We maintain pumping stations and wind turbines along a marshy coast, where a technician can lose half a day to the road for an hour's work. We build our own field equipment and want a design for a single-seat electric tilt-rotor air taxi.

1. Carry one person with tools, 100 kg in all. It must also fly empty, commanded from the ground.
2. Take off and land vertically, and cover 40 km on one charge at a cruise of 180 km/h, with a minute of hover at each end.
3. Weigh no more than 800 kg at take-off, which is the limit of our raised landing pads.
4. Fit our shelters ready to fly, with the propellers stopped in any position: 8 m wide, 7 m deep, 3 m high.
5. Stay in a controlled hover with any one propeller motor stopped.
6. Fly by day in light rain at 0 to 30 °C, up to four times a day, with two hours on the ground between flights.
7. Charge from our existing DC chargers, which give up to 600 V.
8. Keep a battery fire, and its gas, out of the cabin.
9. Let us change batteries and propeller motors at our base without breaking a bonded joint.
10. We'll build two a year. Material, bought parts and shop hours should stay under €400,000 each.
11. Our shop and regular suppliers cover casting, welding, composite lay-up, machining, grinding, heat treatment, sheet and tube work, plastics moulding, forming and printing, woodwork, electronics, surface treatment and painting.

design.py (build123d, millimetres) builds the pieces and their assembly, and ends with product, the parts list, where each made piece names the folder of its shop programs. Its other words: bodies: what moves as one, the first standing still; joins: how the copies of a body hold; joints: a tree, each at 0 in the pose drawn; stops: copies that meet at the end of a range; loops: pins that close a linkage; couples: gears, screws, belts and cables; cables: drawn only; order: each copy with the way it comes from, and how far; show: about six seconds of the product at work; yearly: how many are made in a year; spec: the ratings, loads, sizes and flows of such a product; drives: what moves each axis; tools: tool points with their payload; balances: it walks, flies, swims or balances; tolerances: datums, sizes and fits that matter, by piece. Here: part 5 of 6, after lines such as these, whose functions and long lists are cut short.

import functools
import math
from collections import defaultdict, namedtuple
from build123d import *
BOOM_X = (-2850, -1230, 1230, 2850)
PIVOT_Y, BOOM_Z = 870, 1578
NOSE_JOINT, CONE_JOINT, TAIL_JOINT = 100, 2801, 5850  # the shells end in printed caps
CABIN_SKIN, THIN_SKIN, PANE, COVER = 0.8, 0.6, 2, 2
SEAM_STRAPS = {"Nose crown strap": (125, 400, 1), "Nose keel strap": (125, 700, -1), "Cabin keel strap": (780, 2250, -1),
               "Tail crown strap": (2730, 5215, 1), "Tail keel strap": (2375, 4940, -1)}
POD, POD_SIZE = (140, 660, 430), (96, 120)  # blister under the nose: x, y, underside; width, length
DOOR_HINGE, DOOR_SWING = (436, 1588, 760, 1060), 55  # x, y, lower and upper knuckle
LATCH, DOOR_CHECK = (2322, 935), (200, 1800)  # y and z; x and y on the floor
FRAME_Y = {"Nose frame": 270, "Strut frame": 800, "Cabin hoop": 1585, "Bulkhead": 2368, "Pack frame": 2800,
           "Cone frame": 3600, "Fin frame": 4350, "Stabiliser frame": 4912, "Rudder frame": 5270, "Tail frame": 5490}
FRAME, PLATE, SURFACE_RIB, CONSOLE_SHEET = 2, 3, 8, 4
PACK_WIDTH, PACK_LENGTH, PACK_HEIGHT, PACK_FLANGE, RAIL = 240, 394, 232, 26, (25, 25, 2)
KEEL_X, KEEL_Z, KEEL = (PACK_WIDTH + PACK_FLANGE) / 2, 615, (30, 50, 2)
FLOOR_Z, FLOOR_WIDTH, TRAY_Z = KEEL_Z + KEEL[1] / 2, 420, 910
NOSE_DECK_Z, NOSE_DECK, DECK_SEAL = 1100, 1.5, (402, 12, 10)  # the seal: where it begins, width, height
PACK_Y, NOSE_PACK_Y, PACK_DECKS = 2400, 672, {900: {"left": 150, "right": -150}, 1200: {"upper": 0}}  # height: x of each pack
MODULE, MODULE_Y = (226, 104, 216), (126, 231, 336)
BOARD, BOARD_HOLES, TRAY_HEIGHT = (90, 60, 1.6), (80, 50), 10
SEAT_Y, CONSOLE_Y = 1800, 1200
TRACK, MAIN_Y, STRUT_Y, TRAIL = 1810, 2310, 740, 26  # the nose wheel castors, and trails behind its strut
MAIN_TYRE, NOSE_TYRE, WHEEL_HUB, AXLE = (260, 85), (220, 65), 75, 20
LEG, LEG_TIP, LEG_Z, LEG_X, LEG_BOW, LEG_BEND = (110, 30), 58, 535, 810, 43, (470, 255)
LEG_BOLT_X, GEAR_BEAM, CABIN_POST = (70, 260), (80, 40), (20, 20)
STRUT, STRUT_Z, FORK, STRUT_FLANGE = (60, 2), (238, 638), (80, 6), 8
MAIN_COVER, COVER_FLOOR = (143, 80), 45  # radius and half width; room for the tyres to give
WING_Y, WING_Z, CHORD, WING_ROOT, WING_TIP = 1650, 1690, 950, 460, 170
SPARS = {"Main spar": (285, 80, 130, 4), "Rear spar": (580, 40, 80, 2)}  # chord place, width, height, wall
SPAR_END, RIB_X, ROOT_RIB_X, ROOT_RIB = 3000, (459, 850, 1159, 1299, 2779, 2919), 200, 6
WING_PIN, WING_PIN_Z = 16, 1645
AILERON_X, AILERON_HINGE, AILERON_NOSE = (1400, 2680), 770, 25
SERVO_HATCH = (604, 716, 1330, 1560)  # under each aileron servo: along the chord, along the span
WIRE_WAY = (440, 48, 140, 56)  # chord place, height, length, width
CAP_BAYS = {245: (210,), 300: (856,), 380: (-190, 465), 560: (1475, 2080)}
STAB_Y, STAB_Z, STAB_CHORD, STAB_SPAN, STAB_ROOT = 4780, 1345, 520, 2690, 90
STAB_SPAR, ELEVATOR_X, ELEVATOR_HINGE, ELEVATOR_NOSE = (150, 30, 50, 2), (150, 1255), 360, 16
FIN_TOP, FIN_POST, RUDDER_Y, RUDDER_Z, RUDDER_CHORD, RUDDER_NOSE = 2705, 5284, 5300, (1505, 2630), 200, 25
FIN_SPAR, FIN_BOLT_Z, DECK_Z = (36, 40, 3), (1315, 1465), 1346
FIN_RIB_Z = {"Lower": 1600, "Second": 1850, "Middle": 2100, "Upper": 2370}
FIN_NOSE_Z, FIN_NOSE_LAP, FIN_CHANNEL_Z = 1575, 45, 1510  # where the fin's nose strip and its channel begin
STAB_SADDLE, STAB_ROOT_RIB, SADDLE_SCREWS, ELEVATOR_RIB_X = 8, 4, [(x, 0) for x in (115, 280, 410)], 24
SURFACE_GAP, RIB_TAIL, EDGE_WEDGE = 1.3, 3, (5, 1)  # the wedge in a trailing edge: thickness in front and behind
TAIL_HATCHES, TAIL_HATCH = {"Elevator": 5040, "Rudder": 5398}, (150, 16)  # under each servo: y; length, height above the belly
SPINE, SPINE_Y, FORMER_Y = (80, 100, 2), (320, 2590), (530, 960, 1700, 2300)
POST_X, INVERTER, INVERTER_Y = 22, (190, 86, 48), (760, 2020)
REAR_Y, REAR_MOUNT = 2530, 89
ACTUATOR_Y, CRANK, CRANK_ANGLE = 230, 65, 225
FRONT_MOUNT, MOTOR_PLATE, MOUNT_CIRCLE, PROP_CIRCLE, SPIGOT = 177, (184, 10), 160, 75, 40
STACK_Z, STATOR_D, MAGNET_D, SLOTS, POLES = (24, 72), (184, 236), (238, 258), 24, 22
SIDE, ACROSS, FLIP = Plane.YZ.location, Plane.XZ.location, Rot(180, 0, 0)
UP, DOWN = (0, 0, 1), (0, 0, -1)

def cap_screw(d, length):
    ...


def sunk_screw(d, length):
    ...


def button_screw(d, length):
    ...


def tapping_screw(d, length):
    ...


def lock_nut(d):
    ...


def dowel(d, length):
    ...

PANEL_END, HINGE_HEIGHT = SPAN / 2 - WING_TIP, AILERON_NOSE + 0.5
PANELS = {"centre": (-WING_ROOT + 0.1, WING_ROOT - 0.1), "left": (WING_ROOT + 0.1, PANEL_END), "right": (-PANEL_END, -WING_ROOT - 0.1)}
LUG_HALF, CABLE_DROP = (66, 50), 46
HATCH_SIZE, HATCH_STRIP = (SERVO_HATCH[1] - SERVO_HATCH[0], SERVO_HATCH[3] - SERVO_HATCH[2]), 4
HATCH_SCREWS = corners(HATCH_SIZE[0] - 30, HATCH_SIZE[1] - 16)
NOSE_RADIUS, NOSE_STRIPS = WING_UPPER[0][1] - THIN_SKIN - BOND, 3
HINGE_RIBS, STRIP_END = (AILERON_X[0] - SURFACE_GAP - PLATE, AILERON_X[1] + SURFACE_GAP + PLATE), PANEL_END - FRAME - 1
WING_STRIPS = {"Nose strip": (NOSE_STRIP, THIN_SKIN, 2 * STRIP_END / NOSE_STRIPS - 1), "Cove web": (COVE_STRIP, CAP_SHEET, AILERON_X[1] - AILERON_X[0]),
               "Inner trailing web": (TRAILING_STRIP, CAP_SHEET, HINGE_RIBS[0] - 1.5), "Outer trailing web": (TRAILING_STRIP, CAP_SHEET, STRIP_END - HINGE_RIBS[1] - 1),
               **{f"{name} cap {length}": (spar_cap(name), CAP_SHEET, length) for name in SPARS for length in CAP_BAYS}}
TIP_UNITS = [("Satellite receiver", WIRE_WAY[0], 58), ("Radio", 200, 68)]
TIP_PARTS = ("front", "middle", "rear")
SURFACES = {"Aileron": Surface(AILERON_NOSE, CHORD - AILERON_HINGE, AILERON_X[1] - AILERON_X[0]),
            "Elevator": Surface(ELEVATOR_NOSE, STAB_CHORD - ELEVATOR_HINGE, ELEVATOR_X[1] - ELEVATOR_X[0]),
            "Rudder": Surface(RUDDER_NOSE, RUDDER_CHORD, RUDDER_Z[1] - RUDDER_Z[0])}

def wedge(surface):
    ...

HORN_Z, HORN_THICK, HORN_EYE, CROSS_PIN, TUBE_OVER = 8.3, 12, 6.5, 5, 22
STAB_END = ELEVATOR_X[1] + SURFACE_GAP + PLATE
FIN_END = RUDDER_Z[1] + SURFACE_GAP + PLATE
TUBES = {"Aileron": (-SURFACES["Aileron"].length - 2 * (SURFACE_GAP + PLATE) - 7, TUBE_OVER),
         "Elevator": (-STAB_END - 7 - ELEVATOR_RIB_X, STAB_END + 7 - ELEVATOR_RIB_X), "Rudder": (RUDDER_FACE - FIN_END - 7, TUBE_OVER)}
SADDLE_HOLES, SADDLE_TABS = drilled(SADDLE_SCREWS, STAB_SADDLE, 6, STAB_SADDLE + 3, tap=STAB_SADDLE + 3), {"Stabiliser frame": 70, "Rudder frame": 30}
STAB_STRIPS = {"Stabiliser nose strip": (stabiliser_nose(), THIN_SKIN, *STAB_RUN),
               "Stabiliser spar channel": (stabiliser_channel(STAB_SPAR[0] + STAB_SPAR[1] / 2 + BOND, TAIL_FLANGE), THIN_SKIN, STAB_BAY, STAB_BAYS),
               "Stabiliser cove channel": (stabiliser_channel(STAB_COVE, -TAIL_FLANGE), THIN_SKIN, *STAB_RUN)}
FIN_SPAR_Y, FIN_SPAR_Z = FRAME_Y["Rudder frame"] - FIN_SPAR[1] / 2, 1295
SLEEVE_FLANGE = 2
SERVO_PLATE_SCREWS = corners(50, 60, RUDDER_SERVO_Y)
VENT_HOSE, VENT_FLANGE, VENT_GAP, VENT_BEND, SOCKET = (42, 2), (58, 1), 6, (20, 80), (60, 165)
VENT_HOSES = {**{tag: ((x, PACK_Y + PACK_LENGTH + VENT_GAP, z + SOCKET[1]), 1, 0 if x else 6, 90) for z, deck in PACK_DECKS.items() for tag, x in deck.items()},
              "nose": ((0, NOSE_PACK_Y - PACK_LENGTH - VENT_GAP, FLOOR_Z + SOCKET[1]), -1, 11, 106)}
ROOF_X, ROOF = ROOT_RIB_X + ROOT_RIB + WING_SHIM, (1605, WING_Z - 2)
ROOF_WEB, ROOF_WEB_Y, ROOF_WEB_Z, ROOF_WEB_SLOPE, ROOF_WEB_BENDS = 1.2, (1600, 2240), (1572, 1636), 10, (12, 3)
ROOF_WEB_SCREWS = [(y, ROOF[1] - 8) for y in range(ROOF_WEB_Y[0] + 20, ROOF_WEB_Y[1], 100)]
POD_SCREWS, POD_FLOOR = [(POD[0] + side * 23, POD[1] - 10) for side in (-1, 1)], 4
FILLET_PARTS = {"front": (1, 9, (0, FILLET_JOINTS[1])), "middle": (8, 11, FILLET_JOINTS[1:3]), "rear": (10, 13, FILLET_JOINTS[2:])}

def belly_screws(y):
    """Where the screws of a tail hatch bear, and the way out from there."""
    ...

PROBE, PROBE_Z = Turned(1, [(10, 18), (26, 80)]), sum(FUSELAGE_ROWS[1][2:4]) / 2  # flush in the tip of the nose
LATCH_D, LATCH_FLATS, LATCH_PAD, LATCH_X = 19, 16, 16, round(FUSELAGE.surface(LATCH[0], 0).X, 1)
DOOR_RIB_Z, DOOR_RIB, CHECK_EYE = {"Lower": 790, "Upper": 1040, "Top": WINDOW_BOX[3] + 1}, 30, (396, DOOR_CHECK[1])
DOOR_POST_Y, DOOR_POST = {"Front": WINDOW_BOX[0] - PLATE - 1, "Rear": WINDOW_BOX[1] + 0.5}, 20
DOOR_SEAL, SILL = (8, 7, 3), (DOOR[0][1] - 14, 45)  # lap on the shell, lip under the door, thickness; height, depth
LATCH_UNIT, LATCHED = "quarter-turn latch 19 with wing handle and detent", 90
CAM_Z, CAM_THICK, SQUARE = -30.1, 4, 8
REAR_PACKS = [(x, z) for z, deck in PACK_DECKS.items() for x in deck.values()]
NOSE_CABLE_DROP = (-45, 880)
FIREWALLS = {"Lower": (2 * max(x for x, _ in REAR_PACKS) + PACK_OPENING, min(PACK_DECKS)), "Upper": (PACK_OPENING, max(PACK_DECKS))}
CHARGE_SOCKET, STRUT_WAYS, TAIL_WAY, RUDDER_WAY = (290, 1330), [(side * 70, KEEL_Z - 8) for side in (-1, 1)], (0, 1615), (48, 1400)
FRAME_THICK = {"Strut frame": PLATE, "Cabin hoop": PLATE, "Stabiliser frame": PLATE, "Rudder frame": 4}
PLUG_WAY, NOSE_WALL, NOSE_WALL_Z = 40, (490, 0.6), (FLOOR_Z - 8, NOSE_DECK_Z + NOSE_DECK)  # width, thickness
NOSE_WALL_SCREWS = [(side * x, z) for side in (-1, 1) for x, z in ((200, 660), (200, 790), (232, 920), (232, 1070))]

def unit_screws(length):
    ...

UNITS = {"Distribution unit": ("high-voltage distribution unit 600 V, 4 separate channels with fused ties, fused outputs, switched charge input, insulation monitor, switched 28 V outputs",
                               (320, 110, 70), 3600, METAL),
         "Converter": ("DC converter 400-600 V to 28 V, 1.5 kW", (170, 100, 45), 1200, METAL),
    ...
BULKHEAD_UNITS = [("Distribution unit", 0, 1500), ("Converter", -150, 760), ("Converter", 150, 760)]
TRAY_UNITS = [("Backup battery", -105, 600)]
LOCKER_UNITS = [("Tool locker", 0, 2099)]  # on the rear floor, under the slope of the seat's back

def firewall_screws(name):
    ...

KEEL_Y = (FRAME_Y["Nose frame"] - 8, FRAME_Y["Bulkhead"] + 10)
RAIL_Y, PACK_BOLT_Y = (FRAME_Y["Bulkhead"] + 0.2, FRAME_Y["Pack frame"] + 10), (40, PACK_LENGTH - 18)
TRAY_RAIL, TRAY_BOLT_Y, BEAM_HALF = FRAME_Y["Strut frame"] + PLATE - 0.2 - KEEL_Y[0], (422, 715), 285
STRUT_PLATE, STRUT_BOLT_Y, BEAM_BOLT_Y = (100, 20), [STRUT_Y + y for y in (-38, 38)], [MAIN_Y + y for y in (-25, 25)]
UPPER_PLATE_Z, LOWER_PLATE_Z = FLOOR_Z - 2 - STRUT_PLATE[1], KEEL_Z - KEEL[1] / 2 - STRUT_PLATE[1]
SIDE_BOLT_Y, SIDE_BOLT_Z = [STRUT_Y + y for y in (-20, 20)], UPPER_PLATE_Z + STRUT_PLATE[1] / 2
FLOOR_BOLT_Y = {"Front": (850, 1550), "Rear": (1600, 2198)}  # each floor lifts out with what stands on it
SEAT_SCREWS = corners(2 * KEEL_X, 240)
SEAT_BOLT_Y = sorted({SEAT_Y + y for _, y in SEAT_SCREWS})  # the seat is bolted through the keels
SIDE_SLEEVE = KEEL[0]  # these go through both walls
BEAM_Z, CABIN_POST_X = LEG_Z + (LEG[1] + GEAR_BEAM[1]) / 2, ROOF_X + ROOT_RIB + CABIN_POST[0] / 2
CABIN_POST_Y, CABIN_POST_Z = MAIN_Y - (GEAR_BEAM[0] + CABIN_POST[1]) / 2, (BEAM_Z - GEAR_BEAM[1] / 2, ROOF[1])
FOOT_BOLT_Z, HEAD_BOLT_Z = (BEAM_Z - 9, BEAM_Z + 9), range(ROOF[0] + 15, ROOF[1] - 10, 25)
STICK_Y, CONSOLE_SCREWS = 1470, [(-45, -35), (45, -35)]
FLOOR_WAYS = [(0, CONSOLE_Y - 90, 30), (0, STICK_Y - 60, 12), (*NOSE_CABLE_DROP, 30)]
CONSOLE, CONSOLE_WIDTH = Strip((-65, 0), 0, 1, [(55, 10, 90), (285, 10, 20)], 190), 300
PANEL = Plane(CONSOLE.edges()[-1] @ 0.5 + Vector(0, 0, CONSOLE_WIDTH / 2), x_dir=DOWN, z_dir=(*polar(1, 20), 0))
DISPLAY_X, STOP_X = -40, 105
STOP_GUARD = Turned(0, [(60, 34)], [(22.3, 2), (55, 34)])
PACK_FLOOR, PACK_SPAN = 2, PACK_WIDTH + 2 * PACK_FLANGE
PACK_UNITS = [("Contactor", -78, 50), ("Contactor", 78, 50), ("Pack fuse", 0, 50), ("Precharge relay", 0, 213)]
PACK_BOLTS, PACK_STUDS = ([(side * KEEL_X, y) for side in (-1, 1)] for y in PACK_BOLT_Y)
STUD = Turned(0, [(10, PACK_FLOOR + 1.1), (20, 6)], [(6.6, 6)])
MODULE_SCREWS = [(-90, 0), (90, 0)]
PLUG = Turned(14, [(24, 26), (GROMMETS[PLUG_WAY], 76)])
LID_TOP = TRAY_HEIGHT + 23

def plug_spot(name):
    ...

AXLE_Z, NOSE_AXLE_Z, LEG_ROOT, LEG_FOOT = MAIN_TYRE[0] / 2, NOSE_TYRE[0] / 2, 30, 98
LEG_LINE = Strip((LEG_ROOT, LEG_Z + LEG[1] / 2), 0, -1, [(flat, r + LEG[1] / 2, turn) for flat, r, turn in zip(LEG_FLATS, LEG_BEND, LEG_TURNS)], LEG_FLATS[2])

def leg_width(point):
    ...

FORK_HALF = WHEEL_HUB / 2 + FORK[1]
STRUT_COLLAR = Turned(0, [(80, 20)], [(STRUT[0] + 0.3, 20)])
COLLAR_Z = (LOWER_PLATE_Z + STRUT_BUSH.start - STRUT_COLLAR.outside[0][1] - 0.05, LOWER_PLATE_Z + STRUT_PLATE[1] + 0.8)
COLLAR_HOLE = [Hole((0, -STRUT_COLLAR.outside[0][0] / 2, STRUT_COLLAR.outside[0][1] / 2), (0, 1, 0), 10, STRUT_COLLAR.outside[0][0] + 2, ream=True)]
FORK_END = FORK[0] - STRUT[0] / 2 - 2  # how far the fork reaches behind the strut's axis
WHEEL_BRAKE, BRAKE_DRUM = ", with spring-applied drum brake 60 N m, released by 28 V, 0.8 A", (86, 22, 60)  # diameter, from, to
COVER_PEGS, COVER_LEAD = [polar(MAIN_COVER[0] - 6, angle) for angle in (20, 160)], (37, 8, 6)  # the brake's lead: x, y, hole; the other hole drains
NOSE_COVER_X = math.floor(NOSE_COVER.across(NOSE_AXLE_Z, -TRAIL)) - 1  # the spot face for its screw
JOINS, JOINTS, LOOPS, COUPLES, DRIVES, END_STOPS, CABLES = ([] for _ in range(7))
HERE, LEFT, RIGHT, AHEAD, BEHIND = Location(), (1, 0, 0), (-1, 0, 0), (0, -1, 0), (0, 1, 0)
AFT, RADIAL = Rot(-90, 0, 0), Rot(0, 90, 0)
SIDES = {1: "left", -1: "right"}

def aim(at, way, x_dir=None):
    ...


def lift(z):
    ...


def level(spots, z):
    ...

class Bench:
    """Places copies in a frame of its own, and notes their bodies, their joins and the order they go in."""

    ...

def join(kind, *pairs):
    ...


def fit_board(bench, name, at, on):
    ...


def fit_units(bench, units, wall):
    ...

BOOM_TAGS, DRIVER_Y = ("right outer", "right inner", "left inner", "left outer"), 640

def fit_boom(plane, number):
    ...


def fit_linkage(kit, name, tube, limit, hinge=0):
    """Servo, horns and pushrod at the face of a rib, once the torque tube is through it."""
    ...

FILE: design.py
def surface_panel(bench, kind, at, body):
    """The skin, trailing edge and three ribs of a control surface, built aside. Returns the group and its ribs."""
    panel, length = bench.aside(at, body), SURFACES[kind].length
    skin = panel.put(f"{kind} skin")
    panel.put(f"{kind} trailing edge", travel=length + 20, glue=skin)
    ribs = [panel.put(f"{kind} rib", lift(share * (length - SURFACE_RIB)), way, travel, glue=skin)
            for share, way, travel in ((0.5, UP, length / 2 + 20), (0, DOWN, 20), (1, UP, 20))]
    return panel, ribs


def bushed_rib(bench, name, at, hinge, flange_up):
    """A rib with its hinge bush, built aside; the flange lies on its upper or its lower face."""
    group = bench.aside(at)
    rib = group.put(name)
    group.put("Hinge bush", Pos(*hinge, PLATE) if flange_up else Pos(*hinge, 0) * FLIP, UP if flange_up else DOWN, 15, press=rib)
    return group, rib


def rib_at(x, sign, thickness=FRAME):
    return lift(x if sign > 0 else -x - thickness)


def fit_aileron(wing, sign, spars):
    name, hinge = f"aileron {SIDES[sign]}", (AILERON_HINGE, HINGE_HEIGHT)
    group, outward, inward = wing.aside(), (0, 0, sign), (0, 0, -sign)
    kit_frame = Pos(*hinge, sign * (AILERON_X[0] - SURFACE_GAP - PLATE)) * (Rot(0, 180, 0) if sign > 0 else Rot(0, 0, 180))
    tube = group.put("Aileron tube", kit_frame * lift(TUBES["Aileron"][0]), body=name)
    droop = Rot(0, 0, -wedge(SURFACES["Aileron"]))
    panel, ribs = surface_panel(group, "Aileron", Pos(*hinge, min(sign * x for x in AILERON_X)) * droop, name)
    group.take(f"{name} panel", panel, outward, SURFACES["Aileron"].length + 40)
    join("glue", *[(rib, tube) for rib in ribs])
    hinge_ribs = []
    for end, x, way in (("inner", AILERON_X[0] - SURFACE_GAP - PLATE, inward), ("outer", AILERON_X[1] + SURFACE_GAP, outward)):
        part, rib = bushed_rib(group, "Aileron hinge rib", rib_at(x, sign, PLATE), hinge, way[2] < 0)
        group.take(f"{name} {end} rib", part, way, 30)
        hinge_ribs.append(rib)
    fit_linkage(group.within(kit_frame), name, TUBE_OVER, 20)
    wing.take(name, group, BEHIND, 150)
    join("glue", *[(rib, spar) for rib in hinge_ribs for spar in spars])
    return hinge_ribs


THROUGH_DOOR = [(0, 0, -200), (900, 0, 0)]


def fit_servo_hatch(wing, sign, skin):
    hatch = wing.within(Pos(sum(SERVO_HATCH[:2]) / 2, 0, sign * sum(SERVO_HATCH[2:]) / 2) * AFT)
    hatch.put("Hatch strip", [Rot(0, 0, turn) * Pos(0, HATCH_SIZE[1] / 2, THIN_SKIN) for turn in (0, 180)], travel=140, glue=skin)
    hatch.put("Servo hatch", way=DOWN)
    hatch.fasten(button_screw(4, 6), level(HATCH_SCREWS, 0), DOWN)


def fit_wing_strips(wing, spars, skins):
    """Closes the box between the skins. Returns the strips that each upper skin is bonded to."""
    strips = defaultdict(list)

    def lay(name, start, spar=None):
        end = start + WING_STRIPS[name][2]
        panels = [panel for panel, (first, last) in PANELS.items() if min(end, last) - max(start, first) > 50]
        copy = wing.put(name, lift(start), BEHIND, 150, glue=spar or [skins[panel][0] for panel in panels])
        for panel in panels:
            strips[panel].append(copy)

    for k in range(NOSE_STRIPS):
        lay("Nose strip", STRIP_END * (2 * k / NOSE_STRIPS - 1) + 0.5)
    for name, start in (("Inner trailing web", 0.5), ("Cove web", AILERON_X[0]), ("Outer trailing web", HINGE_RIBS[1] + 1)):
        for place in (start, -start - WING_STRIPS[name][2]):
            lay(name, place)
    for name, spar in zip(SPARS, spars):
        for length, starts in CAP_BAYS.items():
            for place in sorted({*starts, *(-start - length for start in starts)}):
                lay(f"{name} cap {length}", place, spar)
    return strips


def fit_wing(plane, shells):
    """In this frame y is up and z runs along the span."""
    wing = plane.aside(Pos(0, WING_Y, WING_Z) * SIDE)
    root = wing.put("Root rib", rib_at(ROOT_RIB_X, 1, ROOT_RIB))
    spars = [wing.put(name, Pos(place, THIN_SKIN + height / 2, -SPAR_END), DOWN, SPAR_END + 250, glue=root) for name, (place, _, height, _) in SPARS.items()]
    ribs = {"centre": [root, wing.put("Root rib", rib_at(ROOT_RIB_X, -1, ROOT_RIB), DOWN, SPAR_END, glue=spars)]}
    for (name, (place, _, height, _)), spar in zip(SPARS.items(), spars):
        seats = [Pos(place, THIN_SKIN, x + side * POST_X) * AFT for x in BOOM_X for side in (-1, 1)]
        wing.put(f"{name} insert", seats, BEHIND, height + 10, glue=spar)
    for sign, side in SIDES.items():
        ribs[side] = wing.put("Wing rib", [rib_at(x, sign) for x in RIB_X], BEHIND, 150, glue=spars)
        ribs[side] += [wing.put("Short wing rib", rib_at(sum(AILERON_X) / 2, sign), BEHIND, 150, glue=spars), *fit_aileron(wing, sign, spars)]
        ribs["centre"].append(ribs[side][0])
    skins = {panel: [wing.put(f"Lower skin {panel}", lift(start), AHEAD, 90, glue=ribs[panel] + spars)] for panel, (start, _) in PANELS.items()}
    wing.grommets(40, THIN_SKIN, [(WIRE_WAY[0], 0, x + side * CABLE_DROP) for x in BOOM_X for side in SIDES], AHEAD)
    for sign, side in SIDES.items():
        fit_servo_hatch(wing, sign, skins[side])
    strips = fit_wing_strips(wing, spars, skins)
    for panel, (start, _) in PANELS.items():
        skins[panel].append(wing.put(f"Upper skin {panel}", lift(start), BEHIND, 150, glue=ribs[panel] + strips[panel]))
    for sign, side in SIDES.items():
        end = wing.aside()
        end_rib = end.put("Tip rib", rib_at(PANEL_END - FRAME, sign), glue=skins[side])
        for name, *spot in TIP_UNITS:
            fit_units(end.within(aim((*spot, sign * PANEL_END), (0, 0, sign), LEFT)), [(name, 0, 0)], FRAME)
        wing.take(f"tip rib {side}", end, (0, 0, sign), 30)
        for part in TIP_PARTS:
            wing.put(f"Wing tip {part} {side}", lift(sign * PANEL_END), (0, 0, sign), 40, glue=end_rib)
    plane.take("wing", wing, UP, 150)
    for sign in SIDES:
        spots = [(WING_Y + place, WING_PIN_Z) for place, *_ in SPARS.values()]
        plane.put("Wing shim", [aim((sign * ROOF_X, y, z), (-sign, 0, 0)) for y, z in spots], DOWN, 60)
        plane.reached_by(*THROUGH_DOOR)
        plane.put("Wing pin", [aim((sign * ROOT_RIB_X, y, z), (-sign, 0, 0)) for y, z in spots], (-sign, 0, 0), 35)
        plane.reached_by(*THROUGH_DOOR)
        for name, x in (("Washer M12", ROOF_X + ROOT_RIB), (lock_nut(12), ROOF_X + ROOT_RIB + 2.5)):
            plane.fasten(name, [(sign * x, y, z) for y, z in spots], (sign, 0, 0))
            plane.reached_by(*THROUGH_DOOR)
    lower, upper = skins["centre"]
    plane.put("Roof fillet", way=(0, -0.6, 0.8), travel=80, glue=[upper, *shells.values()])
    for sign, side in SIDES.items():
        for part in FILLET_PARTS:
            plane.put(f"Root fillet {part} {side}", way=(sign, 0, 0), travel=280, glue=[lower, shells[sign]])
            plane.reached_by((0, -400, 0) if part == "front" else (0, 0, -200))


PACK_WALL = aim((0, PACK_FLOOR, 0), BEHIND, RIGHT)


def fit_pack(plane, at, tag, rails):
    pack, fixed = plane.aside(at), plane.within(at)
    for sign, rail in zip(SIDES, rails):
        fixed.rivet_nuts(6, [(sign * KEEL_X, y, 0) for y in PACK_BOLT_Y], UP, rail)
    base = pack.put("Pack base", Pos(-PACK_SPAN / 2, 0, 0) * SIDE)
    wall = pack.within(PACK_WALL)
    fit_units(wall, PACK_UNITS, PACK_FLOOR)
    fit_board(wall, "Pack monitor", Pos(*SOCKET, 0), base)
    socket_at = aim((SOCKET[0], 0, SOCKET[1]), AHEAD)
    socket = pack.put("Pack socket", socket_at, AHEAD)
    pack.fasten("Socket nut", [(SOCKET[0], PACK_FLOOR, SOCKET[1])], BEHIND)
    pack.put("Pack vent", aim((0, PACK_LENGTH, SOCKET[1]), BEHIND), BEHIND, glue=base)
    pack.put("Vent seal", aim((0, PACK_LENGTH, SOCKET[1]), BEHIND), BEHIND, glue=base)
    pack.put("Battery module", [Pos(0, y, PACK_FLOOR) for y in MODULE_Y], travel=PACK_HEIGHT)
    pack.fasten(cap_screw(6, 12), [(u, y, 0) for y in MODULE_Y for u, _ in MODULE_SCREWS], DOWN)
    pack.put("Pack lid", Pos(0, PACK_LENGTH, 0) * ACROSS, travel=PACK_HEIGHT + 10)
    plane.take(f"pack {tag}", pack, UP, WING_Z - at.position.Z + 50)
    fixed.fasten(cap_screw(6, 20), level(PACK_BOLTS, PACK_FLOOR + 1), UP)
    fixed.fasten("Pack stud", level(PACK_STUDS, 0), UP)
    fixed.fasten(cap_screw(6, 25), level(PACK_STUDS, STUD.outside[1][1]), UP)
    fixed.put("Pack plug", socket_at, AHEAD, 50, press=socket)
    plane.reached_by((0, 0, 700) if tag == "nose" else (math.copysign(600, at.position.X + SOCKET[0]), 0, 0))


def fit_avionics(plane, frames):
    rails = plane.put("Tray rail", [Pos(sign * KEEL_X, KEEL_Y[0], TRAY_Z - RAIL[1] / 2) * AFT for sign in SIDES], AHEAD, TRAY_RAIL + 20, glue=frames)
    for sign, rail in zip(SIDES, rails):
        plane.rivet_nuts(4, [(sign * KEEL_X, y, TRAY_Z) for y in TRAY_BOLT_Y], UP, rail)
    tray = plane.aside(lift(TRAY_Z + FRAME))
    sheet = tray.put("Avionics tray", lift(-FRAME))
    fit_units(tray, TRAY_UNITS, FRAME)
    for x in COMPUTER_X:
        fit_board(tray, "Flight computer", Pos(x, COMPUTER_Y, 0), sheet)
    plane.take("avionics", tray, UP, 600)
    plane.fasten(cap_screw(4, 16), [(sign * KEEL_X, y, TRAY_Z + FRAME) for sign in SIDES for y in TRAY_BOLT_Y], UP)
    face = FRAME_Y["Strut frame"] + PLATE
    plane.put("Clinch nut M4", [aim((x, face - PLATE, z), AHEAD) for x, z in NOSE_WALL_SCREWS], AHEAD, 5, press=frames[0])
    plane.put("Nose firewall", Pos(0, face + NOSE_WALL[1], 0) * ACROSS, BEHIND, 15)
    plane.reached_by((0, 0, 600))
    plane.fasten(cap_screw(4, 8), [(x, face + NOSE_WALL[1], z) for x, z in NOSE_WALL_SCREWS], BEHIND)
    plane.grommets(PLUG_WAY, NOSE_WALL[1], [(-SOCKET[0], face + NOSE_WALL[1], FLOOR_Z + SOCKET[1])], BEHIND)
    cover = plane.aside()
    deck = cover.put("Nose deck", lift(NOSE_DECK_Z), glue=frames[0])
    seals = [cover.put(f"Deck seal {side}", way=DOWN, glue=deck) for side in SIDES.values()]
    plane.take("nose deck", cover, UP, 30)
    return seals


def fit_cockpit(plane, keels):
    places = [y for pair in FLOOR_BOLT_Y.values() for y in pair]
    for sign, keel in zip(SIDES, keels):
        plane.rivet_nuts(6, [(sign * KEEL_X, y, FLOOR_Z) for y in places], UP, keel)
    front = plane.aside(lift(FLOOR_Z + PLATE))
    front.put("Front floor", lift(-PLATE))
    for x, y, d in FLOOR_WAYS:
        front.grommets(d, PLATE, [(x, y, 0)], UP)
    front.put("Stick", Pos(0, STICK_Y, 0))
    front.fasten(cap_screw(5, 12), [(x, STICK_Y, -PLATE) for x, _ in unit_screws(90)], DOWN)
    front.put("Console", CONSOLE_AT)
    front.fasten(cap_screw(6, 16), [(x, CONSOLE_Y + y, CONSOLE_SHEET) for x, y in CONSOLE_SCREWS], UP)
    front.fasten(lock_nut(6), [(x, CONSOLE_Y + y, -PLATE) for x, y in CONSOLE_SCREWS], DOWN)
    panel = front.within(CONSOLE_AT * PANEL.location)
    fit_units(panel, [("Display", DISPLAY_X, 0)], CONSOLE_SHEET)
    panel.put("Stop guard", Pos(STOP_X, 0, 0))
    panel.put("Stop button", Pos(STOP_X, 0, STOP_GUARD.inside[0][1]), travel=85)
    panel.put("Stop button nut", Pos(STOP_X, 0, -CONSOLE_SHEET) * FLIP, DOWN, 50)
    plane.take("front floor", front, UP, 600)
    rear = plane.aside(lift(FLOOR_Z + PLATE))
    rear.put("Rear floor", lift(-PLATE))
    fit_units(rear, LOCKER_UNITS, PLATE)
    plane.take("rear floor", rear, UP, 40)
    for sign in SIDES:
        plane.fasten(cap_screw(6, 20), [(sign * KEEL_X, y, FLOOR_Z + PLATE) for y in places], UP)
        plane.reached_by((sign * 500, 0, 0))
    plane.put("Seat", Pos(0, SEAT_Y, FLOOR_Z + PLATE), travel=40)
    plane.fasten(cap_screw(8, 70), [(x, SEAT_Y + y, FLOOR_Z - KEEL[1] - SLEEVE_FLANGE) for x, y in SEAT_SCREWS], DOWN)


def fit_wheel(axle, kind, name, way, travel):
    """axle stands at the wheel's centre, with z along the axle."""
    brake = {"Main wheel brake": None} if kind == "Main" else {}
    axle.unit({f"{kind} wheel bearings": None, **brake, f"{kind} rim": name, f"{kind} tyre": name}, way=way, travel=travel)
    axle.joint(name, name)


def fit_axle_nut(axle, z, way):
    axle.fasten("Washer M16", [(0, 0, z)], way)
    axle.fasten(lock_nut(16), [(0, 0, z + 3 * way[2])], way)


def fit_strut_plate(gear, name, z, way):
    seat = gear.aside(lift(z))
    seat.put("Strut bush", way=DOWN, glue=seat.put(name))
    gear.take(name.lower(), seat, way, 40)


def fit_strut_collar(leg, z, travel):
    collar = leg.put("Strut collar", lift(z), travel=travel)
    leg.put(dowel(COLLAR_HOLE[0].d, STRUT_COLLAR.outside[0][0]), lift(z) * aim(COLLAR_HOLE[0].at, BEHIND), AHEAD, 90, press=collar)


def fit_nose_gear(plane):
    gear = plane.within(Pos(0, STRUT_Y, 0))
    fit_strut_plate(gear, "Lower strut plate", LOWER_PLATE_Z, DOWN)
    plane.fasten(cap_screw(8, 70), [(sign * KEEL_X, y, FLOOR_Z + SLEEVE_FLANGE) for sign in SIDES for y in STRUT_BOLT_Y], UP)
    gear.joint("nose castor", "nose leg", at=(0, 0, LOWER_PLATE_Z + STRUT_PLATE[1] / 2))
    leg = gear.aside(body="nose leg")
    strut = leg.put("Nose strut", lift(STRUT_Z[0]))
    fork = leg.put("Nose fork", Pos(0, FORK_END, 0) * ACROSS, DOWN, weld=strut)
    fit_strut_collar(leg, COLLAR_Z[0], 110)
    axle = leg.within(Pos(0, TRAIL, NOSE_AXLE_Z) * SIDE)
    fit_wheel(axle, "Nose", "nose wheel", AHEAD, 180)
    axle.put("Nose axle", travel=145)
    fit_axle_nut(axle, -FORK_HALF, DOWN)
    for sign, side in SIDES.items():
        leg.put(f"Nose cover {side}", ACROSS, (sign, 0, 0), 80, glue=fork)
        leg.fasten(sunk_screw(6, 16), [(sign * NOSE_COVER_X, TRAIL, NOSE_AXLE_Z)], (sign, 0, 0))
    gear.take("nose leg", leg, DOWN, 250)
    fit_strut_collar(gear.within(body="nose leg"), COLLAR_Z[1], 70)
    fit_strut_plate(gear, "Upper strut plate", UPPER_PLATE_Z, UP)
    for sign in SIDES:
        plane.fasten(cap_screw(8, 45), [(sign * (KEEL_X + KEEL[0] / 2), y, SIDE_BOLT_Z) for y in SIDE_BOLT_Y], (sign, 0, 0))

def fit_main_gear(plane, sign):
    gear = plane.within(Pos(0, MAIN_Y, 0) * Rot(0, 0, 90 - 90 * sign))
    leg = gear.aside()
    spring = leg.put("Main leg", Pos(0, LEG[0] / 2, 0) * ACROSS)
    root = leg.within(Pos(LEG_X - LEG[1] / 2, 0, AXLE_Z) * SIDE)
    root.put("Main axle", travel=60)
    fit_axle_nut(root, 0, DOWN)
    axle = leg.within(Pos(TRACK / 2, 0, AXLE_Z) * SIDE)
    axle.put("Main cover inner", Rot(0, 180, 0), travel=140, glue=spring)
    fit_wheel(axle, "Main", f"main wheel {SIDES[sign]}", UP, 110)
    fit_axle_nut(axle, WHEEL_HUB / 2, UP)
    axle.put("Main cover outer", travel=80)
    axle.fasten(sunk_screw(6, 30), [(0, 0, MAIN_COVER[1] - 0.5)], UP)
    gear.take(f"main leg {SIDES[sign]}", leg, LEFT, 420)
    gear.fasten(cap_screw(12, 70), [(x, 0, BEAM_Z + GEAR_BEAM[1] / 2) for x in LEG_BOLT_X], UP)
    plane.reached_by((0, -40, 0), (0, 0, 1200))


def fit_frame(plane, name, way, travel, on):
    thickness = FRAME_THICK.get(name, FRAME)
    frame = plane.put(name, Pos(0, FRAME_Y[name] + thickness, 0) * ACROSS, way, travel, glue=on)
    ways = {"Strut frame": (40, STRUT_WAYS), "Bulkhead": (40, [TAIL_WAY]), "Rudder frame": (20, [RUDDER_WAY])}
    if name in ways:
        plane.grommets(ways[name][0], thickness, [(x, FRAME_Y[name], z) for x, z in ways[name][1]], AHEAD)
    return frame


def fit_keel_sleeves(plane, sign, keel):
    """They go in from outside, once the frames are on the keel."""
    x = sign * KEEL_X
    for way, places in ((1, STRUT_BOLT_Y + BEAM_BOLT_Y), (-1, SEAT_BOLT_Y)):
        plane.put("Keel sleeve", [aim((x, y, KEEL_Z + way * KEEL[1] / 2), (0, 0, way)) for y in places], (0, 0, way), KEEL[1] + 5, glue=keel)
    plane.put("Short keel sleeve", [Pos(x - SIDE_SLEEVE / 2, y, SIDE_BOLT_Z) * SIDE for y in SIDE_BOLT_Y], (sign, 0, 0), KEEL[0] + 5, glue=keel)
    plane.fasten(cap_screw(8, 65), [(x, y, FLOOR_Z + SLEEVE_FLANGE) for y in BEAM_BOLT_Y], UP)


def fit_bulkhead(wall, bulkhead):
    """wall stands at the bulkhead's front face."""
    fit_units(wall, BULKHEAD_UNITS, FRAME)
    wall.put("Pack socket", Pos(*CHARGE_SOCKET, 0))
    wall.fasten("Socket nut", [(*CHARGE_SOCKET, -FRAME)], DOWN)
    for name in FIREWALLS:
        wall.put("Clinch nut M4", [aim(spot, DOWN) for spot in level(firewall_screws(name), -FRAME)], DOWN, 5, press=bulkhead)
        wall.put(f"{name} firewall", travel=20)
        wall.fasten(cap_screw(4, 8), level(firewall_screws(name), FRAME), UP)
    wall.grommets(PLUG_WAY, FRAME, [(x + SOCKET[0], z + SOCKET[1], FRAME) for x, z in REAR_PACKS], UP)
    fit_board(wall, "Flight computer", Pos(*REAR_COMPUTER, 0), bulkhead)


def fit_cabin_frame(plane):
    """Keels, frames and all that they carry. Returns the frames, and for each side what else the cabin shell is bonded to."""
    plane.put("Gear beam", Pos(-BEAM_HALF, MAIN_Y, BEAM_Z) * SIDE)
    keels = plane.put("Keel", [Pos(sign * KEEL_X, KEEL_Y[0], KEEL_Z) * AFT for sign in SIDES])
    frames = [fit_frame(plane, name, AHEAD, FRAME_Y[name] - KEEL_Y[0] + 20, keels) for name in ("Cabin hoop", "Strut frame", "Nose frame")]
    for sign, keel in zip(SIDES, keels):
        fit_keel_sleeves(plane, sign, keel)
    roof = plane.put("Roof beam", [SIDE * rib_at(ROOF_X, sign, ROOT_RIB) for sign in SIDES], BEHIND, glue=frames[0])
    frames.append(fit_frame(plane, "Bulkhead", BEHIND, 30, keels + roof))
    fit_bulkhead(plane.within(Pos(0, FRAME_Y["Bulkhead"], 0) * ACROSS), frames[-1])
    for sign in SIDES:
        x = sign * CABIN_POST_X
        plane.put("Cabin post", Pos(x, CABIN_POST_Y, CABIN_POST_Z[0]), (sign, 0, 0), 100)
        plane.fasten(cap_screw(6, 30), [(x, CABIN_POST_Y - CABIN_POST[1] / 2, z) for z in FOOT_BOLT_Z], AHEAD)
        plane.reached_by((sign * 300, 0, 0))
        plane.fasten(cap_screw(5, 25), [(x + sign * CABIN_POST[0] / 2, CABIN_POST_Y, z) for z in HEAD_BOLT_Z], (sign, 0, 0))
    rails = []
    for z, deck in PACK_DECKS.items():
        for tag, x in deck.items():
            rails += plane.put("Pack rail", [Pos(x + sign * KEEL_X, RAIL_Y[0], z - RAIL[1] / 2) * AFT for sign in SIDES], BEHIND, glue=frames[-1])
            fit_pack(plane, Pos(x, PACK_Y, z), tag, rails[-2:])
    frames.append(fit_frame(plane, "Pack frame", BEHIND, 30, rails))
    fit_nose_gear(plane)
    fit_pack(plane, NOSE_PACK_AT, "nose", keels[::-1])
    seals = fit_avionics(plane, frames[1:3])
    fit_cockpit(plane, keels)
    linings = {sign: [seal, plane.put(f"Roof web {side}", way=(sign, 0, 0), travel=120, glue=beam)] for (sign, side), seal, beam in zip(SIDES.items(), seals, roof)}
    for sign in SIDES:
        for name, above in (("Washer M5", 0), (cap_screw(5, 8), 1)):
            plane.fasten(name, [(sign * (ROOF_X + ROOT_RIB + ROOF_WEB + above), y, z) for y, z in ROOF_WEB_SCREWS], (sign, 0, 0))
    linings[1].append(plane.put("Door sill", lift(SILL[0]), LEFT, 60))
    return frames, linings


STAB_AT, RUDDER_AT, UPRIGHT = Pos(0, STAB_Y, STAB_Z) * SIDE, Pos(0, RUDDER_Y, 0), Rot(0, 0, 90)
COMPUTER_X, COMPUTER_Y, REAR_COMPUTER = (0, 110), 470, (-260, 1330)  # two in the nose and one on the bulkhead
CONSOLE_AT, NOSE_PACK_AT = Pos(-CONSOLE_WIDTH / 2, CONSOLE_Y, 0) * SIDE, Pos(0, NOSE_PACK_Y, FLOOR_Z) * Rot(0, 0, 180)


def fit_tail_drives(plane, frames):
    """The spars, torque tubes and servos that the tail cone closes over."""
    stab, hinge = plane.aside(STAB_AT), (ELEVATOR_HINGE, 0)
    spar = stab.put("Stabiliser spar", Pos(STAB_SPAR[0], 0, -STAB_END), glue=frames["Stabiliser frame"])
    part, rib = bushed_rib(stab, "Elevator servo rib", lift(ELEVATOR_RIB_X - PLATE), hinge, False)
    stab.take("elevator servo rib", part, UP, STAB_END + 20)
    kit = stab.within(Pos(*hinge, ELEVATOR_RIB_X) * Rot(0, 0, 180))
    elevator = kit.put("Elevator tube", lift(TUBES["Elevator"][0]), travel=STAB_END + 60, body="elevator")
    fit_linkage(kit, "elevator", TUBES["Elevator"][1], 25)
    plane.take("stabiliser core", stab, LEFT, STAB_END + 150)
    post = plane.aside()
    fin_spar = post.put("Fin spar", Pos(0, FIN_SPAR_Y, FIN_SPAR_Z), glue=frames["Rudder frame"])
    front, rear = FIN_SPAR_Y - FIN_SPAR[1] / 2, FRAME_Y["Rudder frame"] + FRAME_THICK["Rudder frame"]
    post.put("Fin sleeve", [aim((0, front, z), AHEAD) for z in FIN_BOLT_Z], AHEAD, FIN_SPAR[1], glue=fin_spar)
    plane.take("fin spar", post, (1, 0, 0), 60)
    plane.fasten(cap_screw(8, 60), [(0, rear, z) for z in FIN_BOLT_Z], BEHIND)
    plane.fasten(lock_nut(8), [(0, front - SLEEVE_FLANGE, z) for z in FIN_BOLT_Z], AHEAD)
    plane.reached_by((400, 0, 0))
    fin, deck = bushed_rib(plane, "Rudder deck", lift(DECK_Z - PLATE) * UPRIGHT, (RUDDER_Y, 0), True)
    fin.put("Clinch nut M4", [Pos(x, y, PLATE) for x, y in SERVO_PLATE_SCREWS], travel=5, press=deck)
    fin.put("Rudder servo plate", lift(-PLATE), DOWN)
    fin.fasten(cap_screw(4, 10), level(SERVO_PLATE_SCREWS, -PLATE), DOWN)
    kit = fin.within(Pos(RUDDER_Y, 0, -PLATE) * FLIP)
    rudder = kit.put("Rudder tube", lift(TUBES["Rudder"][0]), DOWN, 40, body="rudder")
    fit_linkage(kit, "rudder", TUBE_OVER, 25, -2 * PLATE)
    plane.take("rudder core", fin, LEFT, 150)
    saddle = plane.put("Stabiliser saddle", STAB_AT * lift(STAB_ROOT - STAB_SADDLE), LEFT, STAB_END, glue=[frames[name] for name in SADDLE_TABS])
    join("glue", (rib, spar), (saddle, spar), (deck, frames["Rudder frame"]), (deck, frames["Tail frame"]))
    return spar, elevator, fin_spar, rudder


def fit_stabiliser(plane, sign, spar, tube):
    side, hinge = SIDES[sign], (ELEVATOR_HINGE, 0)
    half = plane.within(STAB_AT * (HERE if sign > 0 else FLIP))
    root = half.put("Stabiliser root rib", lift(STAB_ROOT), travel=STAB_END, glue=spar)
    half.fasten(cap_screw(6, 12), level(SADDLE_SCREWS, STAB_ROOT + STAB_ROOT_RIB), UP, sunk=20)
    part, inner = bushed_rib(half, "Stabiliser hinge rib", lift(ELEVATOR_X[0] - SURFACE_GAP - PLATE), hinge, True)
    half.take(f"stabiliser inner rib {side}", part, UP, STAB_END)
    ribs = [root, inner, half.put("Short stabiliser rib", lift(sum(ELEVATOR_X) / 2), travel=STAB_END / 2, glue=spar)]
    skins = [half.put("Stabiliser skin B", lift(STAB_ROOT), travel=STAB_END, glue=ribs)]
    strips = [half.put(name, lift(start), BEHIND, 80, glue=skins + [spar] * ("spar" in name)) for name, (*_, starts) in STAB_STRIPS.items() for start in starts]
    skins.append(half.put("Stabiliser skin A", lift(STAB_ROOT), travel=STAB_END, glue=ribs + strips))
    panel, panel_ribs = surface_panel(half, "Elevator", Pos(*hinge, ELEVATOR_X[0]), "elevator")
    half.take(f"elevator {side}", panel, UP, STAB_END)
    part, outer = bushed_rib(half, "Stabiliser hinge rib", lift(STAB_END - PLATE), hinge, False)
    half.take(f"stabiliser outer rib {side}", part, UP, 30)
    join("glue", (inner, spar), *[(outer, other) for other in (spar, *skins)], *[(rib, tube) for rib in panel_ribs])
    for part_name in TIP_PARTS[::2]:
        half.put(f"Stabiliser tip {part_name}", lift(STAB_END), glue=outer)


def fit_fin(plane, post, tube, cones):
    ribs = [plane.put(f"{name} fin rib", lift(z) * UPRIGHT, AHEAD, 60, glue=post) for name, z in FIN_RIB_Z.items()]
    web = plane.put("Fin spar channel", lift(FIN_CHANNEL_Z) * UPRIGHT, travel=FIN_END - FIN_CHANNEL_Z + 30, glue=post)
    panel, panel_ribs = surface_panel(plane, "Rudder", RUDDER_AT * lift(RUDDER_Z[0]) * UPRIGHT, "rudder")
    plane.take("rudder", panel, UP, SURFACES["Rudder"].length + 30)
    part, top = bushed_rib(plane, "Top fin rib", lift(FIN_END - PLATE) * UPRIGHT, (RUDDER_Y, 0), False)
    plane.take("top fin rib", part, UP, 30)
    join("glue", (top, post), *[(rib, tube) for rib in panel_ribs])
    right = plane.put("Fin skin right", way=RIGHT, travel=100, glue=[*ribs, top, web, cones[-1]])
    nose = plane.put("Fin nose strip", way=LEFT, travel=100, glue=right)
    plane.put("Fin skin left", way=LEFT, travel=100, glue=[*ribs, top, web, nose, cones[1]])
    for part_name in TIP_PARTS[::2]:
        plane.put(f"Fin tip {part_name}", lift(FIN_END) * UPRIGHT, glue=top)


def fit_door(plane, shell):
    x, y, low, high = DOOR_HINGE
    door = plane.aside(body="door")
    skin = door.put("Door")
    door.put("Side window left", way=RIGHT, travel=60, glue=door.put("Window bed left", way=RIGHT, travel=60, glue=skin))
    posts = [door.put(f"{name} door post", Pos(0, at + PLATE, 0) * ACROSS, RIGHT, 60, glue=skin) for name, at in DOOR_POST_Y.items()]
    for name, z in DOOR_RIB_Z.items():
        door.put(f"{name} door rib", lift(z), RIGHT, 60, glue=[skin, *posts])
    door.put("Latch pad", way=RIGHT, glue=skin)
    leaf = door.put("Door hinge leaf", way=LEFT, glue=skin)
    latch_at = Pos(LATCH_X, *LATCH) * SIDE
    latch = door.within(latch_at)
    body, handle = latch.unit({"Latch body": None, "Latch handle": "latch"}, travel=40)
    latch.fasten("Latch nut", [(0, 0, -LATCH_PAD)], DOWN)
    latch.put("Latch cam", lift(CAM_Z - CAM_THICK) * UPRIGHT, DOWN, body="latch")
    for name, z in (("Latch washer", CAM_Z - CAM_THICK), (cap_screw(5, 12), CAM_Z - CAM_THICK - 1.2)):
        latch.fasten(name, [(0, 0, z)], DOWN, "latch")
    plane.take("door", door, LEFT, 120)
    fixed = plane.put("Fixed hinge leaf", way=(0.28, -0.96, 0), travel=60, glue=shell)
    for z, way in ((low - 20, DOWN), (high - 20, UP)):
        plane.put(dowel(8, 40), Pos(x, y, z), way, 45, glue=fixed)
    plane.joint("door", "door", at=(x, y, (low + high) / 2), axis=DOWN, range=[0, DOOR_SWING], holds_by="hand")
    latch.joint("latch", "latch", "door", (0, 0, -10), DOWN, range=[0, LATCHED], holds_by=[body, handle])
    # The check cord comes taut just before the leaves meet, and takes the load
    END_STOPS.append({"joint": "door", "at": DOOR_SWING, "between": [leaf, fixed]})


def fit_straps(plane, frames):
    """The vent hoses, and the straps under the joints of the shells. Returns those of the cabin and of the tail, by side."""
    cabin, tail = ({sign: [] for sign in SIDES} for _ in range(2))
    for tag, (_, aft, *_) in VENT_HOSES.items():
        hose = plane.put(f"Vent hose {tag}", way=(0, aft, 0), travel=30, glue=frames[-1 if aft > 0 else 2])
        (tail if aft > 0 else cabin)[-1 if tag == "right" else 1].append(hose)
    for name, (start, end, way) in SEAM_STRAPS.items():
        strap = plane.put(name, way=(0, 0, way), travel=40)
        for sign in SIDES:
            cabin[sign].append(strap)
            tail[sign] += [strap] * (end > CONE_JOINT)
    for sign, side in SIDES.items():
        strap = plane.put(f"Splice strap {side}", way=(sign, 0, 0), travel=400, glue=frames[-1])
        cabin[sign].append(strap)
        tail[sign].append(strap)
    return cabin, tail


def fit_fuselage(plane):
    frames, linings = fit_cabin_frame(plane)
    cabin, tail = fit_straps(plane, frames)
    tail_frames = {}
    for name in ("Cone frame", "Fin frame", "Stabiliser frame"):
        tail_frames[name] = fit_frame(plane, name, AHEAD, 200, [])
        plane.reached_by((500, 0, 0))
    saddle = plane.put("Stabiliser saddle", STAB_AT * FLIP * lift(STAB_ROOT - STAB_SADDLE), RIGHT, 60, glue=tail_frames["Stabiliser frame"])
    right = plane.aside()
    shells = {-1: right.put("Cabin shell right", glue=frames[:-1] + linings[-1] + cabin[-1])}
    right.put("Side window right", way=LEFT, travel=60, glue=right.put("Window bed right", way=LEFT, travel=60, glue=shells[-1]))
    plane.take("right side", right, RIGHT, 450)
    cones = {-1: plane.put("Tail cone right", way=RIGHT, travel=400, glue=[*tail[-1], *tail_frames.values()])}
    tail_frames |= {name: fit_frame(plane, name, LEFT, 260, cones[-1]) for name in ("Rudder frame", "Tail frame")}
    ledges = [plane.put(f"{name} hatch frame", way=(0.8, 0, 0.6), travel=200, glue=cones[-1]) for name in TAIL_HATCHES]
    spar, elevator, post, rudder = fit_tail_drives(plane, tail_frames)
    join("glue", (saddle, spar), (saddle, tail_frames["Rudder frame"]))
    glass = plane.aside()
    screen = glass.put("Windscreen bed", travel=30, glue=[glass.put("Windscreen"), shells[-1]])
    plane.take("windscreen", glass, LEFT, 850)
    plane.put("Door striker", way=LEFT, travel=60, glue=frames[3])
    left = plane.aside()
    shells[1] = left.put("Cabin shell left", glue=[*frames[:-1], *linings[1], *cabin[1], screen])
    left.put("Door seal", way=RIGHT, travel=100, glue=shells[1])
    plane.take("left side", left, LEFT, 450)
    cones[1] = plane.put("Tail cone left", way=LEFT, travel=STAB_END + 30, glue=[*tail[1], *tail_frames.values(), *ledges])
    pod = plane.aside()
    pod.put("Sensor blister", glue=shells[1])
    pod.put("Height sensor", Pos(POD[0], POD_SCREWS[0][1], POD[2] + POD_FLOOR), travel=70)
    pod.fasten(sunk_screw(5, 12), level(POD_SCREWS, POD[2]), DOWN)
    plane.take("height sensor", pod, DOWN, 70)
    for name, y in TAIL_HATCHES.items():
        plane.put(f"{name} hatch", way=DOWN)
        plane.fasten(tapping_screw(4.2, 13), *belly_screws(y))
    plane.put("Canopy arch", travel=250, glue=[screen, frames[0]])
    plane.put("Tail cap", way=BEHIND, glue=list(cones.values()))
    for sign in SIDES:
        fit_stabiliser(plane, sign, spar, elevator)
        plane.put(f"Gear fairing {SIDES[sign]}", way=(0.6 * sign, 0, -0.8), travel=60, glue=shells[sign])
        fit_main_gear(plane, sign)
        plane.put(f"Strut fairing {SIDES[sign]}", way=(sign, 0, 0), travel=50, glue=shells[sign])
        plane.reached_by((0, 0, -40), (sign * 500, 0, 0))
    fit_fin(plane, post, rudder, cones)
    return shells


PLANE = Bench()
cabin_shells = fit_fuselage(PLANE)
fit_wing(PLANE, cabin_shells)
fit_door(PLANE, cabin_shells[1])
nose = PLANE.aside()
nose.put("Air data probe", aim((0, 0, PROBE_Z), BEHIND), BEHIND, 120, glue=nose.put("Nose cap", glue=list(cabin_shells.values())))
PLANE.take("nose cap", nose, AHEAD, 30)
for boom_number in range(len(BOOM_X)):
    fit_boom(PLANE, boom_number)

# ---------------------------------------------------------------- cables
# Cables are tied to the structure every 150 mm, and ribs and formers have edge strip where they pass; neither is drawn
POWER, SIGNAL = "orange rubber", "black rubber"
# Shielded aircraft cable for 200 degrees: 2 x 25 mm2 from a pack, 2 x 10 to an inverter, 3 x 16 to a motor, single 25 in a pack
MAINS, FEED, PHASES, PACK_WIRE = 20, 14, 17, 8
WAY_Y, LANE_Z = WING_Y + WIRE_WAY[0], (WING_Z + 40, WING_Z + 62)
BUS_Y, BUS_Z = FRAME_Y["Bulkhead"] - UNITS["Distribution unit"][1][2], BULKHEAD_UNITS[0][2]
WINDOW_X, DECK, SHELF = 64, FLOOR_Z + PLATE, TRAY_Z + FRAME


def cable(d, finish, *points):
    CABLES.append({"d": d, "finish": finish, "through": list(points)})


def plug(tray, name, way=UP):
    """The top of a socket on the board in a tray."""
    return tray.via((*plug_spot(name), TRAY_HEIGHT + BOARD[2] + 7), way)


def through_lid(tray, name, way=UP):
    return [plug(tray, name, way), tray.via((*plug_spot(name), LID_TOP), way)][::way[2]]


def along_wing(sign, port, lane, z, x):
    """From one of the distribution unit's two rows of ports up into the wing, and through its ribs as far as x."""
    span, (row, column) = (sign, 0, 0), divmod(port, 6)
    return [PLANE.via((sign * (14 + 24 * column), BUS_Y, BUS_Z + 12 - 30 * row), AHEAD), PLANE.via((sign * 20, WAY_Y + lane, WING_Z - 10), UP),
            PLANE.via((sign * 100, WAY_Y + lane, z), span), PLANE.via((x, WAY_Y + lane, z), span)]


def into_boom(boom, port, lane, z, drop, offset=0):
    x = boom.point()[0] + drop
    sign = math.copysign(1, x)
    return [*along_wing(sign, port, lane, z, x - sign * 320), PLANE.via((x - sign * (z - WING_Z + 8), WAY_Y + offset, z), (sign, 0, 0)),
            PLANE.via((x, WAY_Y + offset, WING_Z - 8), DOWN)]


def pivot_loop(boom, nacelle, x):
    """Hangs under the pivot pin, so that tilting slackens it."""
    return [boom.via((x, 95, 20), (0, -1, -1.2)), nacelle.via((x, -42, 20), UP)]


def wire_boom(number):
    boom, outer = Bench(Pos(BOOM_X[number], PIVOT_Y, BOOM_Z)), number in (0, 3)
    nacelle, rear = boom.within(body=f"nacelle {BOOM_TAGS[number]}"), boom.within(Pos(0, REAR_Y, REAR_MOUNT))
    front_motor, (front, back), reach = nacelle.within(lift(FRONT_MOUNT)), INVERTER_Y, INVERTER[0] / 2 - 15

    def lane(y, z, way, side=1):
        return boom.via((side * WINDOW_X, y, z), way)

    def over_actuator(x, z):
        return [boom.via((58 * math.copysign(1, x), 400, z + 55), (0, -1, 0.3)), boom.via((x, 230, 92), AHEAD)]

    cable(FEED, POWER, *into_boom(boom, 2 * outer, -46 if outer else -7.5, LANE_Z[0], CABLE_DROP, -7.5), lane(FORMER_Y[1] + 60, 10, AHEAD), lane(front + reach, 10, AHEAD))
    cable(FEED, POWER, *into_boom(boom, 2 * outer + 1, -30 if outer else 7.5, LANE_Z[0], CABLE_DROP, 7.5), lane(FORMER_Y[2] - 200, 10, BEHIND), lane(back - reach, 10, BEHIND))
    driver = boom.within(SIDE * Pos(DRIVER_Y, 0, -SPINE[0] / 2) * FLIP)
    cable(8, SIGNAL, *into_boom(boom, 4 + outer, 38 if outer else 22, LANE_Z[1], -CABLE_DROP), lane(FORMER_Y[1] + 60, -10, AHEAD, -1), lane(FORMER_Y[1] - 20, -10, AHEAD, -1),
          *[boom.via((-90, DRIVER_Y + y, -24), AHEAD) for y in (120, 50)], *through_lid(driver, "supply", DOWN))
    cable(6, SIGNAL, *into_boom(boom, 6 + outer, -20 if outer else 0, LANE_Z[1], CABLE_DROP + 11), lane(FORMER_Y[2] - 200, -24, BEHIND), lane(back - reach, -24, BEHIND))
    cable(5, SIGNAL, *through_lid(driver, "inverters"), boom.via((-70, 800, -30), (0, 1, -0.5)), boom.via((-40, 870, -60), (1, 0.5, 0)), boom.via((48, 890, -60), (1, 0, 0.4)),
          lane(front + reach, -25, AHEAD))
    cable(5, SIGNAL, lane(front + reach, -14, BEHIND), lane(back - reach, -14, BEHIND))

    cable(PHASES, POWER, lane(front - reach, 10, AHEAD), lane(FORMER_Y[0] - 10, 10, AHEAD), *over_actuator(17, 12), *pivot_loop(boom, nacelle, 17),
          nacelle.via((5, -66, 105), (0, -0.6, 1)), front_motor.via((0, -106, 2), UP), front_motor.via((0, -106, STACK_Z[0] - 10), UP))
    cable(4, SIGNAL, lane(front - reach, 25, AHEAD), lane(FORMER_Y[0] - 10, 25, AHEAD), *over_actuator(2, 26), *pivot_loop(boom, nacelle, 2),
          front_motor.via((0, -46, -24), (0, 0.3, 1)), front_motor.via((0, -31, 3), (0, 0.7, 1)))
    cable(PHASES, POWER, lane(back + reach, 10, BEHIND), lane(FORMER_Y[3] + 10, 10, BEHIND), rear.via((WINDOW_X, -150, -79), BEHIND),
          *[rear.via((WINDOW_X, -85, z), UP) for z in (-14, STACK_Z[0] - 10)])
    cable(4, SIGNAL, lane(back + reach, 25, BEHIND), lane(FORMER_Y[3] + 10, 25, BEHIND), rear.via((20, -90, -28), (-1, 1, 0)), rear.via((0, -31, 3), UP))

    def from_driver(name, z):
        return [*through_lid(driver, name), boom.via((-WINDOW_X - 8, FORMER_Y[0] - 10, z), AHEAD)]

    for d, name, z, y in ((5, "motor", -22, -1.7), (3, "Hall sensors", 24, 2.6)):
        cable(d, SIGNAL, *from_driver(name, z), boom.via((-46, 400 + 3 * y, 80), (1, -2, 0.3)),
              *[boom.via((34.5, ACTUATOR_Y + y, high), DOWN) for high in (56, 32.5)])
    cable(4, SIGNAL, *from_driver("brake", -14), boom.via((-50, 440, 66), (1, -1.5, 0.6)), boom.via((66, 290, 78), (0.2, -1, 0)), boom.via((66, ACTUATOR_Y, 38), DOWN))
    cable(5, SIGNAL, *from_driver("pitch servo", 0), *over_actuator(-8, 12), *pivot_loop(boom, nacelle, -8), front_motor.via((-4, -12, -92), UP))
    cable(3, SIGNAL, *from_driver("encoder", 14), *over_actuator(-16, 5), *pivot_loop(boom, nacelle, -16), nacelle.via((20, -24, 60), LEFT), nacelle.via((55, 0, 44), DOWN))


def under_floor(x):
    """Aft between the keels, over the gear beam and up the bulkhead."""
    via = PLANE.via
    return [via((x, FRAME_Y["Cabin hoop"], 550), BEHIND), via((x, MAIN_Y - 100, 606), BEHIND), via((x, MAIN_Y - 40, 606), BEHIND),
            via((x, FRAME_Y["Bulkhead"] - 30, 674), UP)]


def wire_mains():
    """From each pack's plug to the underside of the distribution unit."""
    via, (x, y), z = PLANE.via, NOSE_CABLE_DROP, FLOOR_Z + SOCKET[1]
    plug_end, bottom = PLUG.outside[1][1], BUS_Z - 55
    cable(MAINS, POWER, via((-SOCKET[0], NOSE_PACK_Y + plug_end, z), BEHIND), via((-SOCKET[0], FRAME_Y["Strut frame"] + 10, z), BEHIND), via((x, y, z - 75), DOWN),
          via((x, y, FLOOR_Z - 10), DOWN), via((x, y + 80, 550), BEHIND), *under_floor(-10), via((-10, BUS_Y + 20, bottom), UP))
    for (x, z), port in zip(REAR_PACKS, (110, -90, 60)):
        start = Vector(x + SOCKET[0], PACK_Y - plug_end + 14, z + SOCKET[1] + PLUG.outside[1][0] / 2)
        detour = [via((start.X - 15, BUS_Y + 14, start.Z + 140), (-0.3, 0, 1))] if start.X != port else []
        cable(MAINS, POWER, via(start, UP), *detour, via((port, BUS_Y + 14 if detour else start.Y, bottom), UP))


def wire_pack(at):
    pack, top = Bench(at), PACK_FLOOR + MODULE[2]
    for side in SIDES:
        cable(PACK_WIRE, POWER, pack.via((side * 100, MODULE_Y[0] - 44, 150), AHEAD), pack.via((side * 100, 40, 77), DOWN))
        for d, finish, x in ((4, POWER, side * 60), (3, SIGNAL, 0)):  # the links between modules are flat: copper 20 x 2, insulated
            cable(d, finish, *[pack.via((x, MODULE_Y[1] + side * y, top), way) for y, way in ((40, (0, side, 1)), (66, (0, side, -1)))])
    cable(PACK_WIRE, POWER, pack.via((62, 50, 77), UP), pack.via((SOCKET[0] + 6, 16, SOCKET[1]), AHEAD))
    cable(PACK_WIRE, POWER, pack.via((-66, 40, 77), UP), pack.via((-14, 30, 70), DOWN))
    cable(PACK_WIRE, POWER, pack.via((18, 30, 70), UP), pack.via((30, 55, 130), UP), pack.via((SOCKET[0] - 6, 16, SOCKET[1]), AHEAD))
    monitor = pack.within(PACK_WALL * Pos(*SOCKET, 0))
    _, _, relay_z = PACK_UNITS[-1]
    for y, x in ((12, 88), (22, 74)):  # the precharge relay bridges the second contactor
        cable(3, POWER, pack.via((28, y, relay_z), LEFT), pack.via((x + 12, y + 8, SOCKET[1]), DOWN), pack.via((x, y + 4, 77), DOWN))
    cable(3, SIGNAL, plug(monitor, "precharge"), pack.via((-40, 48, relay_z - 20), UP), pack.via((-18, 30, relay_z), AHEAD))
    for name, y, z in (("supply", 62, 10), ("stop", 48, 6)):
        cable(4, SIGNAL, plug(monitor, name), pack.via((0, y, SOCKET[1] + 20), LEFT), pack.via((SOCKET[0], 16, SOCKET[1] + z), AHEAD))
    for name, x in (("contactor 1", -80), ("contactor 2", 80), ("current sensor", -30)):
        cable(3, SIGNAL, plug(monitor, name), pack.via((x / 2 - 20, 52, 120), DOWN), pack.via((x, 20, 77 if "contactor" in name else 70), DOWN))
    for name in ("thermistors", "cell monitors"):
        _, (x, _, z), _ = plug(Bench(PACK_WALL * Pos(*SOCKET, 0)), name)
        cable(3, SIGNAL, plug(monitor, name), pack.via((x, MODULE_Y[0] - 44, z), BEHIND))


def wire_brake(sign):
    """From the distribution unit down the bulkhead, and along the leg's trailing edge, where the leg hides it."""
    via, (lead_y, lead_z, _), wall = PLANE.via, COVER_LEAD, FRAME_Y["Bulkhead"] - 38
    _, bow, _, knee, _ = LEG_LINE.edges(LEG[1] / 2)
    top, behind_beam = LEG_Z + LEG[1] / 2 + 3, MAIN_Y + GEAR_BEAM[0] / 2 + 8

    def beside(arc, at, up=0):
        spot, way = arc @ at, arc % at
        return via((sign * (spot.X - up * way.Y), MAIN_Y + leg_width(spot) / 2 + 4, spot.Y + up * way.X), (sign * way.X, 0, way.Y))

    edge = [beside(*place) for place in ((bow, 0.12, LEG[1] / 2 + 3), (bow, 0.3), (bow, 0.5), (bow, 0.75), (bow, 1), (knee, 0), (knee, 0.3), (knee, 0.6))]
    cable(4, "white rubber", via((sign * 130, wall, BUS_Z - 55), DOWN), *[via((sign * 255, wall, z), DOWN) for z in (BUS_Z - 200, FLOOR_Z + 60)],
          *[via((sign * 255, behind_beam, top + z), DOWN) for z in (55, 20)], *[via((sign * x, behind_beam, top), (sign, 0, 0)) for x in (275, BEAM_HALF + 25)], *edge,
          via((sign * (TRACK / 2 - MAIN_COVER[1] + 4), MAIN_Y + lead_y, AXLE_Z + lead_z), (sign, 0, 0)),
          via((sign * (TRACK / 2 - BRAKE_DRUM[2]), MAIN_Y + lead_y, AXLE_Z + lead_z), (sign, 0, 0)))
